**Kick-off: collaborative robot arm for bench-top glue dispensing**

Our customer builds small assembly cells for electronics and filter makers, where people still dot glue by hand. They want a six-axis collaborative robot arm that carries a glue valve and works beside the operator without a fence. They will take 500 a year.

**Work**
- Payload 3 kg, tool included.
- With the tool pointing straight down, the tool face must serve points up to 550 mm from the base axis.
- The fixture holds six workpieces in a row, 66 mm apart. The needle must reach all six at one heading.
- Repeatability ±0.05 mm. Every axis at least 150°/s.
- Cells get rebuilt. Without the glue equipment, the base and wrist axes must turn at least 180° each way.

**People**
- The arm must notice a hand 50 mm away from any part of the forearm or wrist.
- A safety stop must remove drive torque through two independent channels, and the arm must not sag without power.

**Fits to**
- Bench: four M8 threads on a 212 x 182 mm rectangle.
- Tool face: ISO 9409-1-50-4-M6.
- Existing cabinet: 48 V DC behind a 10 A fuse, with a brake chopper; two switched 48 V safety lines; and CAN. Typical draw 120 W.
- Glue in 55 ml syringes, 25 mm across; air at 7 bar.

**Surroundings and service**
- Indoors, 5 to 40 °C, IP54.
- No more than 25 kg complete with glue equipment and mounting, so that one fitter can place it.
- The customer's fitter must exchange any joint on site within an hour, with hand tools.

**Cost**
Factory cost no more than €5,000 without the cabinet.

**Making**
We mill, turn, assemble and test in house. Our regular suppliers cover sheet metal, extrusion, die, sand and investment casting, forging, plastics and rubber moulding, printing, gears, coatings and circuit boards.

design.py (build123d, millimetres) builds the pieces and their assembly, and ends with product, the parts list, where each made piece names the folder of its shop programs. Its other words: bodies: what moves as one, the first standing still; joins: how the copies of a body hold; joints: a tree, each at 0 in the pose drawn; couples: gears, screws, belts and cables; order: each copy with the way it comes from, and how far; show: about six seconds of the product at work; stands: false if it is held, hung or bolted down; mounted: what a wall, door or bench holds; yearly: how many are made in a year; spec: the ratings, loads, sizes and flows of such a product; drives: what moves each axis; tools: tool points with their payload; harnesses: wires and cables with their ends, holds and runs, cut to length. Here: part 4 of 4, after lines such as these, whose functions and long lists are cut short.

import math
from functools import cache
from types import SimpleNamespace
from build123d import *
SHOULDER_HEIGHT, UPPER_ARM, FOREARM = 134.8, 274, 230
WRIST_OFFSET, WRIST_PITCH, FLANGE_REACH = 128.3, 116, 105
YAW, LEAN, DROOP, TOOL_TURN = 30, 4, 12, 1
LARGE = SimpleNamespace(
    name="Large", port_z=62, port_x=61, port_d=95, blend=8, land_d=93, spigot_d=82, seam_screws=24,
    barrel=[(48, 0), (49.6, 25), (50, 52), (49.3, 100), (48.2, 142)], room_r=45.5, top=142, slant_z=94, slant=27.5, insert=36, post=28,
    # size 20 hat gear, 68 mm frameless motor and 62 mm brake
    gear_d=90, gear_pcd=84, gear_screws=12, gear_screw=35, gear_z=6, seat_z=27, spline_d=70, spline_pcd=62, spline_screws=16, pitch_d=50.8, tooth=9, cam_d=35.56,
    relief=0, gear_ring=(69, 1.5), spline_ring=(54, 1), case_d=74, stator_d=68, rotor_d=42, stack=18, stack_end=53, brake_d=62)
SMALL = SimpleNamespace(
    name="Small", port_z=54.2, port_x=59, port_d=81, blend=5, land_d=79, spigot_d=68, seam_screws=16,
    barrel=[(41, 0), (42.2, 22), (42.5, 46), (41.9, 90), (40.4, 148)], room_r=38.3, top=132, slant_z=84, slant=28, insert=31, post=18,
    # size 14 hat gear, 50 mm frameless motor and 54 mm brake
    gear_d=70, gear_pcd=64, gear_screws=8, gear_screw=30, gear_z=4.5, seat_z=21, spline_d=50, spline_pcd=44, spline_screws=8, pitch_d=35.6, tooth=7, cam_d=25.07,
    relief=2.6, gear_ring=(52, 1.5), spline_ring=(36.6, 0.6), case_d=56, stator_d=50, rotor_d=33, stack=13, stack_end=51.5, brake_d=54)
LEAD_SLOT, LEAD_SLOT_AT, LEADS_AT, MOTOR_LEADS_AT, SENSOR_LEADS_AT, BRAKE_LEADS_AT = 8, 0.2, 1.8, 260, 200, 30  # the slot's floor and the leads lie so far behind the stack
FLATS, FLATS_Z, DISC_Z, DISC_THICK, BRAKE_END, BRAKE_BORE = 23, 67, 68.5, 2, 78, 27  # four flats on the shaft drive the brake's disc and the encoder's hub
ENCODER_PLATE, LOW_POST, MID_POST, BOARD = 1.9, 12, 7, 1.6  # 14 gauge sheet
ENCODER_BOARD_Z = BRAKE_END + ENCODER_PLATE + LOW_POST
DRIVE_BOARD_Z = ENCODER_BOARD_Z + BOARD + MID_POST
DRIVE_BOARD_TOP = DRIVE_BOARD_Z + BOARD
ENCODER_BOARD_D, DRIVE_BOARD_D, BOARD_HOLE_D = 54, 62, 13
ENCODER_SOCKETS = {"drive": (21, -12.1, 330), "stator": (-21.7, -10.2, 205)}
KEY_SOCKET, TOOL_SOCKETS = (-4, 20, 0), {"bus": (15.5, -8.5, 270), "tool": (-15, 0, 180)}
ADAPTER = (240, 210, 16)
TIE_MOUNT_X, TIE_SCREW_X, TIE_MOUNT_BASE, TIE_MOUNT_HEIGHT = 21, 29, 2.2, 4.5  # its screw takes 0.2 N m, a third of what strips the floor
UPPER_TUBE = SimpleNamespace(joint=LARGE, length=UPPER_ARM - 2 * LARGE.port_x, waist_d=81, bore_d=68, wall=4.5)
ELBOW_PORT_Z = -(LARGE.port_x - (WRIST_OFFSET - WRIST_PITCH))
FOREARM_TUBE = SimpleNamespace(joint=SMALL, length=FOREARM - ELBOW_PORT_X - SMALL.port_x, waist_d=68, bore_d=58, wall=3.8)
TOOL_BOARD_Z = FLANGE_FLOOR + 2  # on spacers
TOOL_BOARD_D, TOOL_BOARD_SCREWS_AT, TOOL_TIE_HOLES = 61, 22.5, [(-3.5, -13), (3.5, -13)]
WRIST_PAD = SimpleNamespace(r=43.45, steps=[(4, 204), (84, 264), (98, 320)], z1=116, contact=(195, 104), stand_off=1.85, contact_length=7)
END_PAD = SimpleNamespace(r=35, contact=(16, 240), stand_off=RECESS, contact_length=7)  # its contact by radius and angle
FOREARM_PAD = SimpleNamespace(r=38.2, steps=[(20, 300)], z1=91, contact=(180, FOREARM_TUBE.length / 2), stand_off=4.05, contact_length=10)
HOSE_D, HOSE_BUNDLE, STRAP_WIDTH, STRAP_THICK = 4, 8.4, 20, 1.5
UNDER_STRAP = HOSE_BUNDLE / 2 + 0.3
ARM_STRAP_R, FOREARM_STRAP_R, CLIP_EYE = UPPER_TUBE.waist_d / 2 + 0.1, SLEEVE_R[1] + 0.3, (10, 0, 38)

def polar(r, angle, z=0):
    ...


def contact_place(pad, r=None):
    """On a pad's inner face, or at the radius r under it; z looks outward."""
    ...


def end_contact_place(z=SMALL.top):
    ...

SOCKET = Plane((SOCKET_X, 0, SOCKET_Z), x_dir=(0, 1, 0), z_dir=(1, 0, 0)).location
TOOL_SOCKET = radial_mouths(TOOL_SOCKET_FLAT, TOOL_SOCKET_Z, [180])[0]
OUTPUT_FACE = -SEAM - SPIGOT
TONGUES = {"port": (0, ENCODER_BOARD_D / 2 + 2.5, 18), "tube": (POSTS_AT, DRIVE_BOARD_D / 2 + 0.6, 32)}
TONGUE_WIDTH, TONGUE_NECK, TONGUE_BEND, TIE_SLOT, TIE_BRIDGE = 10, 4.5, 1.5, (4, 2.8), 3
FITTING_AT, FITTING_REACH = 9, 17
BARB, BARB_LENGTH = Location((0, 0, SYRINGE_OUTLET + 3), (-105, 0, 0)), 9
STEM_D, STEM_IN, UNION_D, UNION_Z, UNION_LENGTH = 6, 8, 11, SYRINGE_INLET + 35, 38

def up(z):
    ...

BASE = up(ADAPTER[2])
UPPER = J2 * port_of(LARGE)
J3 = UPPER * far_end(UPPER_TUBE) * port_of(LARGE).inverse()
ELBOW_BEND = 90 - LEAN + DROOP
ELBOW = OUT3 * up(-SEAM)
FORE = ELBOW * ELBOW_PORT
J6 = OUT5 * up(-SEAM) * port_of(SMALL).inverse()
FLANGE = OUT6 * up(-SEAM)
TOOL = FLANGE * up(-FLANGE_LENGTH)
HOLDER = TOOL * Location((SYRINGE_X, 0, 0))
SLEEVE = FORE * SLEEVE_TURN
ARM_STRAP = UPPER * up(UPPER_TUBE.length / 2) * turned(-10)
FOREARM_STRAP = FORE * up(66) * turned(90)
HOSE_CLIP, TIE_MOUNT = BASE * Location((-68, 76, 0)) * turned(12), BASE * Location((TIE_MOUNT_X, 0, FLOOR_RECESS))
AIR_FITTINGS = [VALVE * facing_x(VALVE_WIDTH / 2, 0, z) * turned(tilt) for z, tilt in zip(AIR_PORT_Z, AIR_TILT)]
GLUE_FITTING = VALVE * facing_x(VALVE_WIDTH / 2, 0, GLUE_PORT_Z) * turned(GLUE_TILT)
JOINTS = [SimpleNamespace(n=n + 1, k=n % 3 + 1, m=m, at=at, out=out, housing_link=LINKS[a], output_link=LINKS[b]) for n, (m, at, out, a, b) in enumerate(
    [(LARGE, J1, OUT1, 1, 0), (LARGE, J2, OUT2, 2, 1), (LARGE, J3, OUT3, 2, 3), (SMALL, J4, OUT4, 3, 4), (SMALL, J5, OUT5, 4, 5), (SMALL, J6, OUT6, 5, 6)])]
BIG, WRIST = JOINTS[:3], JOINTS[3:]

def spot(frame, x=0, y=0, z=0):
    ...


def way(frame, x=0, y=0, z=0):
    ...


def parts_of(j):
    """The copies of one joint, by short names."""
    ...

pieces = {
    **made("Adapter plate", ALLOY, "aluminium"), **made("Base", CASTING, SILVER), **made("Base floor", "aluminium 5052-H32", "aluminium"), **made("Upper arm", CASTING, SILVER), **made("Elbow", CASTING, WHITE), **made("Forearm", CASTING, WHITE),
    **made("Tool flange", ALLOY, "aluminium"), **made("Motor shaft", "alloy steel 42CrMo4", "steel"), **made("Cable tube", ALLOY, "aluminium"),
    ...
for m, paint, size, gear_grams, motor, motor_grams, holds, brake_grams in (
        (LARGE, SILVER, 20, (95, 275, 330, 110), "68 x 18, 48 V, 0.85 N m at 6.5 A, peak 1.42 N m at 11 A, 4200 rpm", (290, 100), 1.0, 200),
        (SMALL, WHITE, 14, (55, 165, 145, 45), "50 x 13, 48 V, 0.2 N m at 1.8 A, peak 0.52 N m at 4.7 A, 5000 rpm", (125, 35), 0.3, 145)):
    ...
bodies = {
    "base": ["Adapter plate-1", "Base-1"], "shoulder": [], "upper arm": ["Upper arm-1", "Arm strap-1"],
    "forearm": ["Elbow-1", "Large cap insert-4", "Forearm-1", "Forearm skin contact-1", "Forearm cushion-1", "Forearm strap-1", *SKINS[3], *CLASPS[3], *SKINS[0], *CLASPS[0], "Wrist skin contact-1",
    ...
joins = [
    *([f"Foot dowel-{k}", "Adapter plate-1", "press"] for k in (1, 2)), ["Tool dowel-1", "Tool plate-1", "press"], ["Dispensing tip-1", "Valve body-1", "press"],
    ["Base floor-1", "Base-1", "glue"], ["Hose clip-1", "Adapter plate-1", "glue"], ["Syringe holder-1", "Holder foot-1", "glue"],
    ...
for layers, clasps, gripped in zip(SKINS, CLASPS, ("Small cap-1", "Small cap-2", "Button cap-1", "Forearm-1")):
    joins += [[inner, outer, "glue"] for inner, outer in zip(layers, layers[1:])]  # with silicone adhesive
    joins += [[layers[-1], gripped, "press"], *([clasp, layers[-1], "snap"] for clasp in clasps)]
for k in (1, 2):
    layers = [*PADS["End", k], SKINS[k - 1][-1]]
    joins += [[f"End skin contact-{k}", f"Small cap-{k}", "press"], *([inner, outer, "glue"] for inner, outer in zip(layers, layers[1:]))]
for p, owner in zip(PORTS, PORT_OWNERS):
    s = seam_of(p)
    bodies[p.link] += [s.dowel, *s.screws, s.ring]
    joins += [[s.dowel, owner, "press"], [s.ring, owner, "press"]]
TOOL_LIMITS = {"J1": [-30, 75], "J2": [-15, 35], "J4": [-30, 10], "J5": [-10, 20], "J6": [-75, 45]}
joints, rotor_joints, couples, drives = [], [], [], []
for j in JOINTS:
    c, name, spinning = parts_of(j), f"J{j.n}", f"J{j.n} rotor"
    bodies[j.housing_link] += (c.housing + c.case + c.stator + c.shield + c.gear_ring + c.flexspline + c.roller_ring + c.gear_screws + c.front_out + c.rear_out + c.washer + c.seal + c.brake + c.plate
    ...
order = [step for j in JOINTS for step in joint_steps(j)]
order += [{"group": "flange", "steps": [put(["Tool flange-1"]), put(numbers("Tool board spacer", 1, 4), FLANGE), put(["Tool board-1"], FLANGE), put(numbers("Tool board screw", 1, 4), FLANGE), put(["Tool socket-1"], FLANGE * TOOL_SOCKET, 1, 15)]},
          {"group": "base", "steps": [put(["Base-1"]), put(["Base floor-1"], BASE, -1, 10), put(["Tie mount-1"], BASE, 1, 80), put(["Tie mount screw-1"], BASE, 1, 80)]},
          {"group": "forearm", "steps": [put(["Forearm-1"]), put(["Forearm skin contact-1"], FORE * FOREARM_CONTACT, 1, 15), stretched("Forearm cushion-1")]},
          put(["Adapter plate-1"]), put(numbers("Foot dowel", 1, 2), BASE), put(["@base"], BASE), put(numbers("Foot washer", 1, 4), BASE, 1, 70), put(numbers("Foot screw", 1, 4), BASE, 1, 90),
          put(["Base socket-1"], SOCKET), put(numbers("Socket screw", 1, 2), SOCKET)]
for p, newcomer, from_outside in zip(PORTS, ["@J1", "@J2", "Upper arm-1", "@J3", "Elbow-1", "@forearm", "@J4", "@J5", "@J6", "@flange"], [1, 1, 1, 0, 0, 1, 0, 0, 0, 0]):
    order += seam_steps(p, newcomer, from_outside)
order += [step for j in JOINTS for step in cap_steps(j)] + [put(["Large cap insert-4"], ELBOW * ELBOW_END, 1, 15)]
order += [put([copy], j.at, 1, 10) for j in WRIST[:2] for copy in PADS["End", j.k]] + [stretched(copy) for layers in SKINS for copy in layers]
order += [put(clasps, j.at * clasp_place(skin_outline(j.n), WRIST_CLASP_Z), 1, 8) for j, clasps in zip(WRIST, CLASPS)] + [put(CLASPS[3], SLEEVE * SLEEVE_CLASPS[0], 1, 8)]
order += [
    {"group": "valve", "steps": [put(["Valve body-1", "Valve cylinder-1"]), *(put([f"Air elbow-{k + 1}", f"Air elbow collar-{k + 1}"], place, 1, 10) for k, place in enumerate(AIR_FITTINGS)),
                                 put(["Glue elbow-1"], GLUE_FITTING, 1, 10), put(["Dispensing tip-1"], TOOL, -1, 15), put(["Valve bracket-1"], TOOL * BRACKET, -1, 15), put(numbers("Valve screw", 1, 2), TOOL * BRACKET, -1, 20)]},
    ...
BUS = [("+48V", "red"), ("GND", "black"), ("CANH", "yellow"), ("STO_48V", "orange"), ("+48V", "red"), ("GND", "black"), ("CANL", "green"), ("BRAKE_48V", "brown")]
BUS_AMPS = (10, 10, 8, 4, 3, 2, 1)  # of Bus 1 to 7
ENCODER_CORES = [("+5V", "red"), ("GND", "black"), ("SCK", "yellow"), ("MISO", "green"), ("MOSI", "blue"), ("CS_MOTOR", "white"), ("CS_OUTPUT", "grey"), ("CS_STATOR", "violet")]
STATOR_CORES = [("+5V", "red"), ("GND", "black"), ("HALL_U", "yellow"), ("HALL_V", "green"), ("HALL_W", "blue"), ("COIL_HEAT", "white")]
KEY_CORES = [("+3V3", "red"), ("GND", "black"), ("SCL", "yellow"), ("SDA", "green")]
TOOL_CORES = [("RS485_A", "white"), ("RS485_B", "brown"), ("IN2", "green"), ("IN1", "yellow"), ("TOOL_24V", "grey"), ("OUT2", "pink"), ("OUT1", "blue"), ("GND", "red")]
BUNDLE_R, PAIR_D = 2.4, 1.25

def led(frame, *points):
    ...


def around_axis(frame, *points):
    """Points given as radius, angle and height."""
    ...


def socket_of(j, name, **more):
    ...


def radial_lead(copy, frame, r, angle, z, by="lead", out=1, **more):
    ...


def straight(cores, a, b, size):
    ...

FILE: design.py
def joint_harnesses(j):
    c, m = parts_of(j), j.m
    gauge, amps = ("AWG20", 6.5) if m is LARGE else ("AWG22", 1.8)
    beside_case, beside_board, lead_z = m.case_d / 2 + 4.5, DRIVE_BOARD_D / 2 + 3.5, m.stack_end + LEADS_AT
    past_board = beside_case if m is LARGE else beside_board  # outside the heat bridge
    motor = around_axis(j.at, (m.case_d / 2, MOTOR_LEADS_AT, lead_z), (beside_case, MOTOR_LEADS_AT, 62), ((beside_case + past_board) / 2, MOTOR_LEADS_AT, 80), (past_board, MOTOR_LEADS_AT + 2, DRIVE_BOARD_Z - 1.5))
    sensors = around_axis(j.at, (m.case_d / 2, SENSOR_LEADS_AT, lead_z), (beside_case - 1, SENSOR_LEADS_AT, 62), (beside_case - 1, SENSOR_LEADS_AT, 78), (beside_board, SENSOR_LEADS_AT + 4, ENCODER_BOARD_Z - 1))
    brake_way = around_axis(j.at, (max(m.brake_d / 2 + 4, 33), BRAKE_LEADS_AT, 80), (beside_board, BRAKE_LEADS_AT + 3, DRIVE_BOARD_Z - 1.5))
    return [
        {"name": f"Motor {j.n}", "after": c.drive[0], "ends": {"coils": radial_lead(c.stator[0], j.at, m.stator_d / 2 - 2, MOTOR_LEADS_AT, lead_z, pitch=1.5), "drive": socket_of(j, "motor", fitted_in_place=True, amps=8.5)},
         "runs": [["coils", 72 if m is LARGE else 68.5, *motor, "drive"]],
         "wires": [[net, f"coils.{k}", f"drive.{k}", f"{gauge} PTFE {colour}", amps] for k, (net, colour) in enumerate((("MOTOR_W", "black"), ("PHASE_V", "white"), ("MOTOR_U", "red")), 1)]},
        {"name": f"Brake {j.n}", "after": c.drive[0], "ends": {"coil": radial_lead(c.brake[0], j.at, m.brake_d / 2, BRAKE_LEADS_AT, 74, pitch=1.2), "drive": socket_of(j, "brake")},
         "runs": [["coil", 40, *brake_way, "drive"]], "wires": straight([("BRAKE+", "brown"), ("BRAKE-", "blue")], "coil", "drive", "AWG26 PTFE")},
        {"name": f"Encoder {j.n}", "after": c.drive[0], "ends": {"readers": {"board": c.encoder[0], "ref": "J1", "after": c.encoder[0]}, "drive": socket_of(j, "encoder")},
         "runs": [["readers", 20, *around_axis(j.at, (beside_board + 0.5, ENCODER_SOCKETS["drive"][2], DRIVE_BOARD_Z - 0.5)), "drive"]], "wires": straight(ENCODER_CORES, "readers", "drive", "AWG28 PTFE")},
        {"name": f"Stator {j.n}", "after": c.encoder[0],
         "ends": {"sensors": radial_lead(c.stator[0], j.at, m.stator_d / 2 - 2, SENSOR_LEADS_AT, lead_z, pitch=0.8), "readers": {"board": c.encoder[0], "ref": "J2", "fitted_in_place": True}},
         "runs": [["sensors", 57 if m is LARGE else 58.5, *sensors, "readers"]], "wires": straight(STATOR_CORES, "sensors", "readers", "AWG28 PTFE")}]


OWN_SOCKET = "each reaches its own socket only"


def through_tube(j):
    """The bus from a drive board's socket, past its tie, in a slack turn round the axis over the board, and down the hollow shaft."""
    angle, r, height = TONGUES["tube"]
    tie = {"tie": parts_of(j).plate[0], "at": spot(j.at, *polar(r - BUNDLE_R, angle, BRAKE_END + height - TIE_BRIDGE / 2)), "along": way(j.at, *polar(1, angle + 90))}
    slack_turn = [(25, 28, 114), (17, -15, 117), (13, -80, 118), (13, -150, 119), (11, -215, 119), (4, -270, 115)]
    points = around_axis(j.at, *slack_turn, (0, 0, 105), (0, 0, 50), (0, 0, OUTPUT_FACE))
    return SimpleNamespace(end=socket_of(j, "tube", keyed=OWN_SOCKET, fitted_in_place=True), tie=tie, tail=17, lead=[], points=points)


def through_port(j, on_bench=True):
    """The bus from a drive board's socket, past its tie and out of the side port. The end that is fitted first is tied on the bench, before the boards cover its tongue."""
    m, (_, r, height) = j.m, TONGUES["port"]
    x = r + ENCODER_PLATE + BUNDLE_R
    tie = {"tie": parts_of(j).plate[0], "at": spot(j.at, x, 0, BRAKE_END + height - 4), "along": way(j.at, z=1), **({"after": parts_of(j).plate[0]} if on_bench else {})}
    return SimpleNamespace(end=socket_of(j, "port", keyed=OWN_SOCKET), tie=tie, tail=19, lead=led(j.at, (x - 2, 0, DRIVE_BOARD_TOP + 3)), points=led(j.at, (x + 4.5, 0, m.port_z + 6), (m.port_x - 8, 0, m.port_z)))


def bus(n, first, free, last, after, between=(), cover=None):
    """free: the length between the ties, which takes the joint's twist. The wires are fine-stranded torsion types with thin PTFE, and lie loose, so each twists by itself.
     The CAN pair is twisted, at a lay of 15 mm."""
    middle = ["first tie", free, *first.points, *between, *last.points[::-1], "last tie"]
    runs = [["in", first.tail, *first.lead, "first tie"], {"via": middle, "cover": cover} if cover else middle, ["last tie", last.tail, *last.lead[::-1], "out"]]
    size = lambda net: ("AWG22", BUS_AMPS[n - 1] / 2) if net in ("+48V", "GND") else ("AWG26", 0.75 if net == "BRAKE_48V" else 0.1)
    poles = [(str(pin), net, colour) for pin, (net, colour) in enumerate(BUS, 1) if n < 7 or "_48V" not in net]
    wires = [[net, f"in.{pin}", f"out.{pin}", f"{size(net)[0]} PTFE flex {colour}", size(net)[1]] for pin, net, colour in poles if "CAN" not in net]
    pair = {"kind": "2xAWG26 twisted pair of PTFE flex torsion wires", "d": PAIR_D, "from": "in", "to": "out", "cores": [[net, pin, pin, colour, size(net)[1]] for pin, net, colour in poles if "CAN" in net]}
    return {"name": f"Bus {n}", "after": after, "ends": {"in": first.end, "out": last.end}, "holds": {"first tie": first.tie, "last tie": last.tie}, "runs": runs, "wires": wires, "cables": [pair]}


def skin_harness(j):
    """The lead has a loop under the cap, so that it is plugged before the cap goes on. The skin itself comes off without any lead."""
    c, place = parts_of(j), j.at * contact_place(WRIST_PAD)
    lead = lambda end, net, pin: {"kind": "1x0.05 screened cable", "d": 1.2, "from": "drive", "to": end, "cores": [[net, str(pin), "1", "white", 0.01], ["GND", str(pin + 1), "2", "screen", 0.01]]}
    loop = around_axis(j.at, (34, 212, 110), (29, 222, 117), (20, 225, 114), (21, 200, 114), (30, 200, 116), (34, 197, 111))
    harness = {"name": f"Skin {j.n}", "after": c.gasket[0],
               "ends": {"drive": socket_of(j, "skin", keyed=OWN_SOCKET),
                        "wrist": {"on": f"Wrist skin contact-{j.k}", "by": "U.FL", "at": spot(place, z=-WRIST_PAD.contact_length), "out": way(place, z=-1), "exit": way(j.at, z=1)}},
               "runs": [["drive", 80, *loop, "wrist"]], "cables": [lead("wrist", "SKIN_1", 1)]}
    if j.n != 6:
        place = j.at * end_contact_place()
        harness["ends"]["end"] = {"on": f"End skin contact-{j.k}", "by": "U.FL", "at": spot(place, z=-END_PAD.contact_length), "out": way(place, z=-1), "exit": way(j.at, *polar(1, END_PAD.contact[1])), "keyed": "by a coloured sleeve"}
        harness["runs"] += [["drive", 90, *around_axis(j.at, (34, 218, 110), (32, 240, 112), (31, 268, 113), (25, 275, 116), (25, 258, 119), (29, 246, 122), (23, 240, 123)), "end"]]
        harness["cables"] += [lead("end", "SKIN_3", 5)]
    if j.n == 4:
        place, z = SLEEVE * contact_place(FOREARM_PAD), FOREARM_PAD.contact[1]
        harness["ends"]["forearm"] = {"on": "Forearm skin contact-1", "by": "lead", "at": spot(place, z=-FOREARM_PAD.contact_length), "out": way(place, z=-1), "row": way(place, x=1), "pitch": 1}
        way_back = [*around_axis(j.at, (34, 213, 97), (30, 240, 86), (30, 290, 85), (33, 335, 72)), *led(j.at, (50, -8, SMALL.port_z)), *led(SLEEVE, (-10, 8, z + 35), (-16, 2, z + 8))]
        harness["runs"] += [["drive", 200, *way_back, "forearm"]]
        harness["cables"] += [lead("forearm", "SKIN_2", 3)]
    return harness


J = {j.n: j for j in JOINTS}
base_end = SimpleNamespace(
    end={"on": "Base socket-1", "by": "solder", "at": spot(BASE * SOCKET, z=-10), "out": way(SOCKET, z=-1), "row": way(SOCKET, x=1), "pitch": 2.2, "after": "Base socket-1"},
    tie={"tie": "Tie mount-1", "at": spot(TIE_MOUNT, z=TIE_MOUNT_HEIGHT + BUNDLE_R), "along": [1, 0, 0], "after": "Base socket-1"}, tail=38, lead=[], points=led(BASE, (4, 0, 16), (0, 0, 34)))
TOOL_BOARD_TOP = TOOL_BOARD_Z + BOARD
tool_end = SimpleNamespace(
    end={"board": "Tool board-1", "ref": "J1", "out": way(FLANGE, *polar(1, TOOL_SOCKETS["bus"][2])), "after": "Tool board-1"},  # plugged before the board is screwed down
    tie={"tie": "Tool board-1", "at": spot(FLANGE, 0, TOOL_TIE_HOLES[0][1], TOOL_BOARD_TOP + BUNDLE_R), "along": way(FLANGE, y=-1), "after": "Tool board-1"},
    tail=31, lead=led(FLANGE, (7, -24, TOOL_BOARD_TOP + 5)), points=led(FLANGE, (2, 2, -25), (10, 18, -23), (24, 12, -20), (25, -6, -19), (14, -14, -19), (4, -6, -18)))
harnesses = [harness for j in JOINTS for harness in joint_harnesses(j)] + [
    bus(1, base_end, 264, through_tube(J[1]), "@J1"), bus(2, through_port(J[1]), 238, through_tube(J[2]), "@J2"),
    bus(3, through_port(J[2]), 250, through_port(J[3], False), "@J3 with dowel", led(UPPER, (0, 0, UPPER_TUBE.length / 2)), "braid"),
    bus(4, through_tube(J[3]), 500, through_port(J[4]), "@J4 with dowel", [*led(ELBOW, (8, 0, ELBOW_PORT_Z + 12)), *led(FORE, (0, 0, 0), (0, 0, FOREARM_TUBE.length / 2))]),
    bus(5, through_tube(J[4]), 244, through_port(J[5]), "@J5 with dowel"), bus(6, through_tube(J[5]), 247, through_port(J[6]), "@J6 with dowel"),
    bus(7, through_tube(J[6]), 304, tool_end, "@flange with dowel"),
    *(skin_harness(j) for j in WRIST),
    {"name": "Keys", "after": "Button board-1", "ends": {"drive": socket_of(J[6], "keys"), "keys": {"board": "Button board-1", "ref": "J1", "keyed": OWN_SOCKET}},
     "runs": [["drive", 50, *led(J6, (-22, 9, 114), (-20, 18, 116), (-10, 23, 114)), "keys"]], "wires": straight(KEY_CORES, "drive", "keys", "AWG28 PTFE")},
    {"name": "Tool", "after": "Tool socket-1",
     "ends": {"socket": {"on": "Tool socket-1", "by": "lead", "at": spot(FLANGE * TOOL_SOCKET, z=-7), "out": way(FLANGE, x=1), "row": way(FLANGE, y=1), "pitch": 0.85},
              "board": {"board": "Tool board-1", "ref": "J2", "fitted_in_place": True}},
     "runs": [["socket", 70, *led(FLANGE, (-27, 3, -21), (-22, 14, -17), (-12, 10, -14), (-14, -6, -14), (-24, -9, -19), (-26, -3, -26)), "board"]],  # a loop, so that the plug is made up above the rim
     "wires": straight(TOOL_CORES, "socket", "board", "AWG28 PTFE")}]


def hose_end(copy, frame, **out):
    return {"on": copy, "by": "fitting", "at": spot(frame), "out": way(frame, **out)}


def strap_hold(copy, frame, r):
    return {"by": copy, "at": spot(frame, r + UNDER_STRAP), "along": way(frame, z=1)}


MOUTH = Location((0, FITTING_REACH, FITTING_AT))
BESIDE_STEM = [[-292, -417, 398], [-294, -382, 442], [-293, -356, 462]]
OVER_WRIST = [[-269, -356, 502], [-230, -368, 498], [-186, -346, 478], [-147, -288, 456], [-111, -205, 446]]  # a service loop, bowed forward over J4 and J5
OVER_ELBOW = led(J3, (-40, 66, -24), (-57, 30, 8), (-58, -4, 54), (-42, -42, 92), (10, -58, 98), (80, -45, 92))
ROUND_SHOULDER = [[-165, 110, 250], [-208, 125, 215], [-237, 130, 175], [-246, 130, 134], [-228, 125, 85], [-187, 118, 53], [-146, 112, 42], [-93, 105, 45]]
GLUE_LOOP = [[-250, -421, 253], [-214, -416, 267], [-190, -405, 269], [-181, -392, 250], [-194, -378, 217], [-223, -366, 194], [-259, -354, 190]]
AIR_ENDS = {"open": hose_end("Air elbow-1", AIR_FITTINGS[0] * MOUTH, y=1), "shut": hose_end("Air elbow-2", AIR_FITTINGS[1] * MOUTH, y=1), "feed": hose_end("Feed union-1", HOLDER * up(UNION_Z + UNION_LENGTH), z=1)}
harnesses += [
    {"name": "Air", "ends": {**AIR_ENDS, "controller": {"by": "open", "at": [-176, 5, 6], "out": [0.87, 0.4, 0.3]}},
     "holds": {"fork": {"at": spot(HOLDER, -1, 1, UNION_Z + UNION_LENGTH + 22), "along": [0.2, 0.25, 0.95]},
               "forearm": strap_hold("Forearm strap-1", FOREARM_STRAP, FOREARM_STRAP_R), "arm": strap_hold("Arm strap-1", ARM_STRAP, ARM_STRAP_R),
               "base": {"by": "Hose clip-1", "at": spot(HOSE_CLIP, *CLIP_EYE), "along": way(HOSE_CLIP, y=1)}},
     "runs": [["open", 194, [-285, -422, 360], *BESIDE_STEM, "fork"], ["shut", 232, [-299, -423, 360], *BESIDE_STEM, "fork"], ["feed", 22.5, "fork"],
              {"via": ["fork", 380, *OVER_WRIST, "forearm", 445, *OVER_ELBOW, "arm", 458, *ROUND_SHOULDER, "base", 158, [-92, 36, 39], "controller"], "cover": "ties"}],
     "cables": [{"kind": "black PU air hose", "d": HOSE_D, "from": end, "to": "controller"} for end in AIR_ENDS]},
    {"name": "Glue", "ends": {"syringe": hose_end("Syringe-1", HOLDER * BARB * up(BARB_LENGTH), z=1), "valve": hose_end("Glue elbow-1", GLUE_FITTING * MOUTH * Location((0, -3, 0)), y=1)},
     "runs": [["valve", 262, *GLUE_LOOP, "syringe"]],
     "cables": [{"kind": "clear PE hose", "d": 6, "from": "valve", "to": "syringe"}]}]


def needle_at(right, back, rise, tip=0):
    """The joints' values that move the upright needle so far from its place as drawn, at the same heading; tip leans it by J5."""
    x, y, z = TOOL.position + Vector(right, back, rise)
    ahead = math.sqrt(x * x + y * y - WRIST_OFFSET ** 2)
    swing = math.degrees(math.atan2(-x, -y) - math.atan2(WRIST_OFFSET, ahead))
    out, high = ahead - WRIST_PITCH, z + FLANGE_REACH - ADAPTER[2] - SHOULDER_HEIGHT
    far = math.hypot(out, high)
    corner = lambda a, b, c: math.degrees(math.acos((a * a + b * b - c * c) / (2 * a * b)))
    j1, j2 = YAW - swing, LEAN - math.degrees(math.atan2(out, high)) + corner(UPPER_ARM, far, FOREARM)
    j3 = ELBOW_BEND - 180 + corner(UPPER_ARM, FOREARM, far)
    return dict(zip(("J1", "J2", "J3", "J4", "J5", "J6"), (round(v, 1) + 0 for v in (j1, j2, j3, j2 + j3, tip, -j1))))


WORKPIECES, WORK_PITCH, DIP = 6, 66, -18
WIPE = needle_at(90, 60, -100)
moves = [(needle_at(k * WORK_PITCH, 0, rise), seconds) for k in range(WORKPIECES) for rise, seconds in ((0, 0.25), (DIP, 0.1), (0, 0.1))][1:]
moves += [(needle_at(3 * WORK_PITCH, -60, DIP, 20), 0.6), (needle_at(2 * WORK_PITCH, -60, DIP, -10), 0.6), (WIPE, 0.7),
          ({"J1": -25, "J2": -10, "J3": WIPE["J3"] + 156, "J4": 0, "J5": 0, "J6": 0}, 1.3), (needle_at(0, 0, 0), 1.2)]
show = [{"move": move, "seconds": seconds} for move, seconds in moves]

product = {
    "name": "Six-axis collaborative robot arm, 3 kg, with sensing skin and glue valve",
    "yearly": 500,
    "pieces": pieces, "bodies": bodies, "joins": joins, "joints": joints + rotor_joints, "couples": couples, "drives": drives, "harnesses": harnesses, "order": order,
    "tools": [{"on": "Tool flange-1", "at": spot(TOOL), "payload_kg": 3, "limits": TOOL_LIMITS}],
    "stands": False, "mounted": ["Adapter plate-1"],
    "show": show,
    "spec": {"grams": 20800, "volts": 48, "watts": 120, "ip": 54},
}
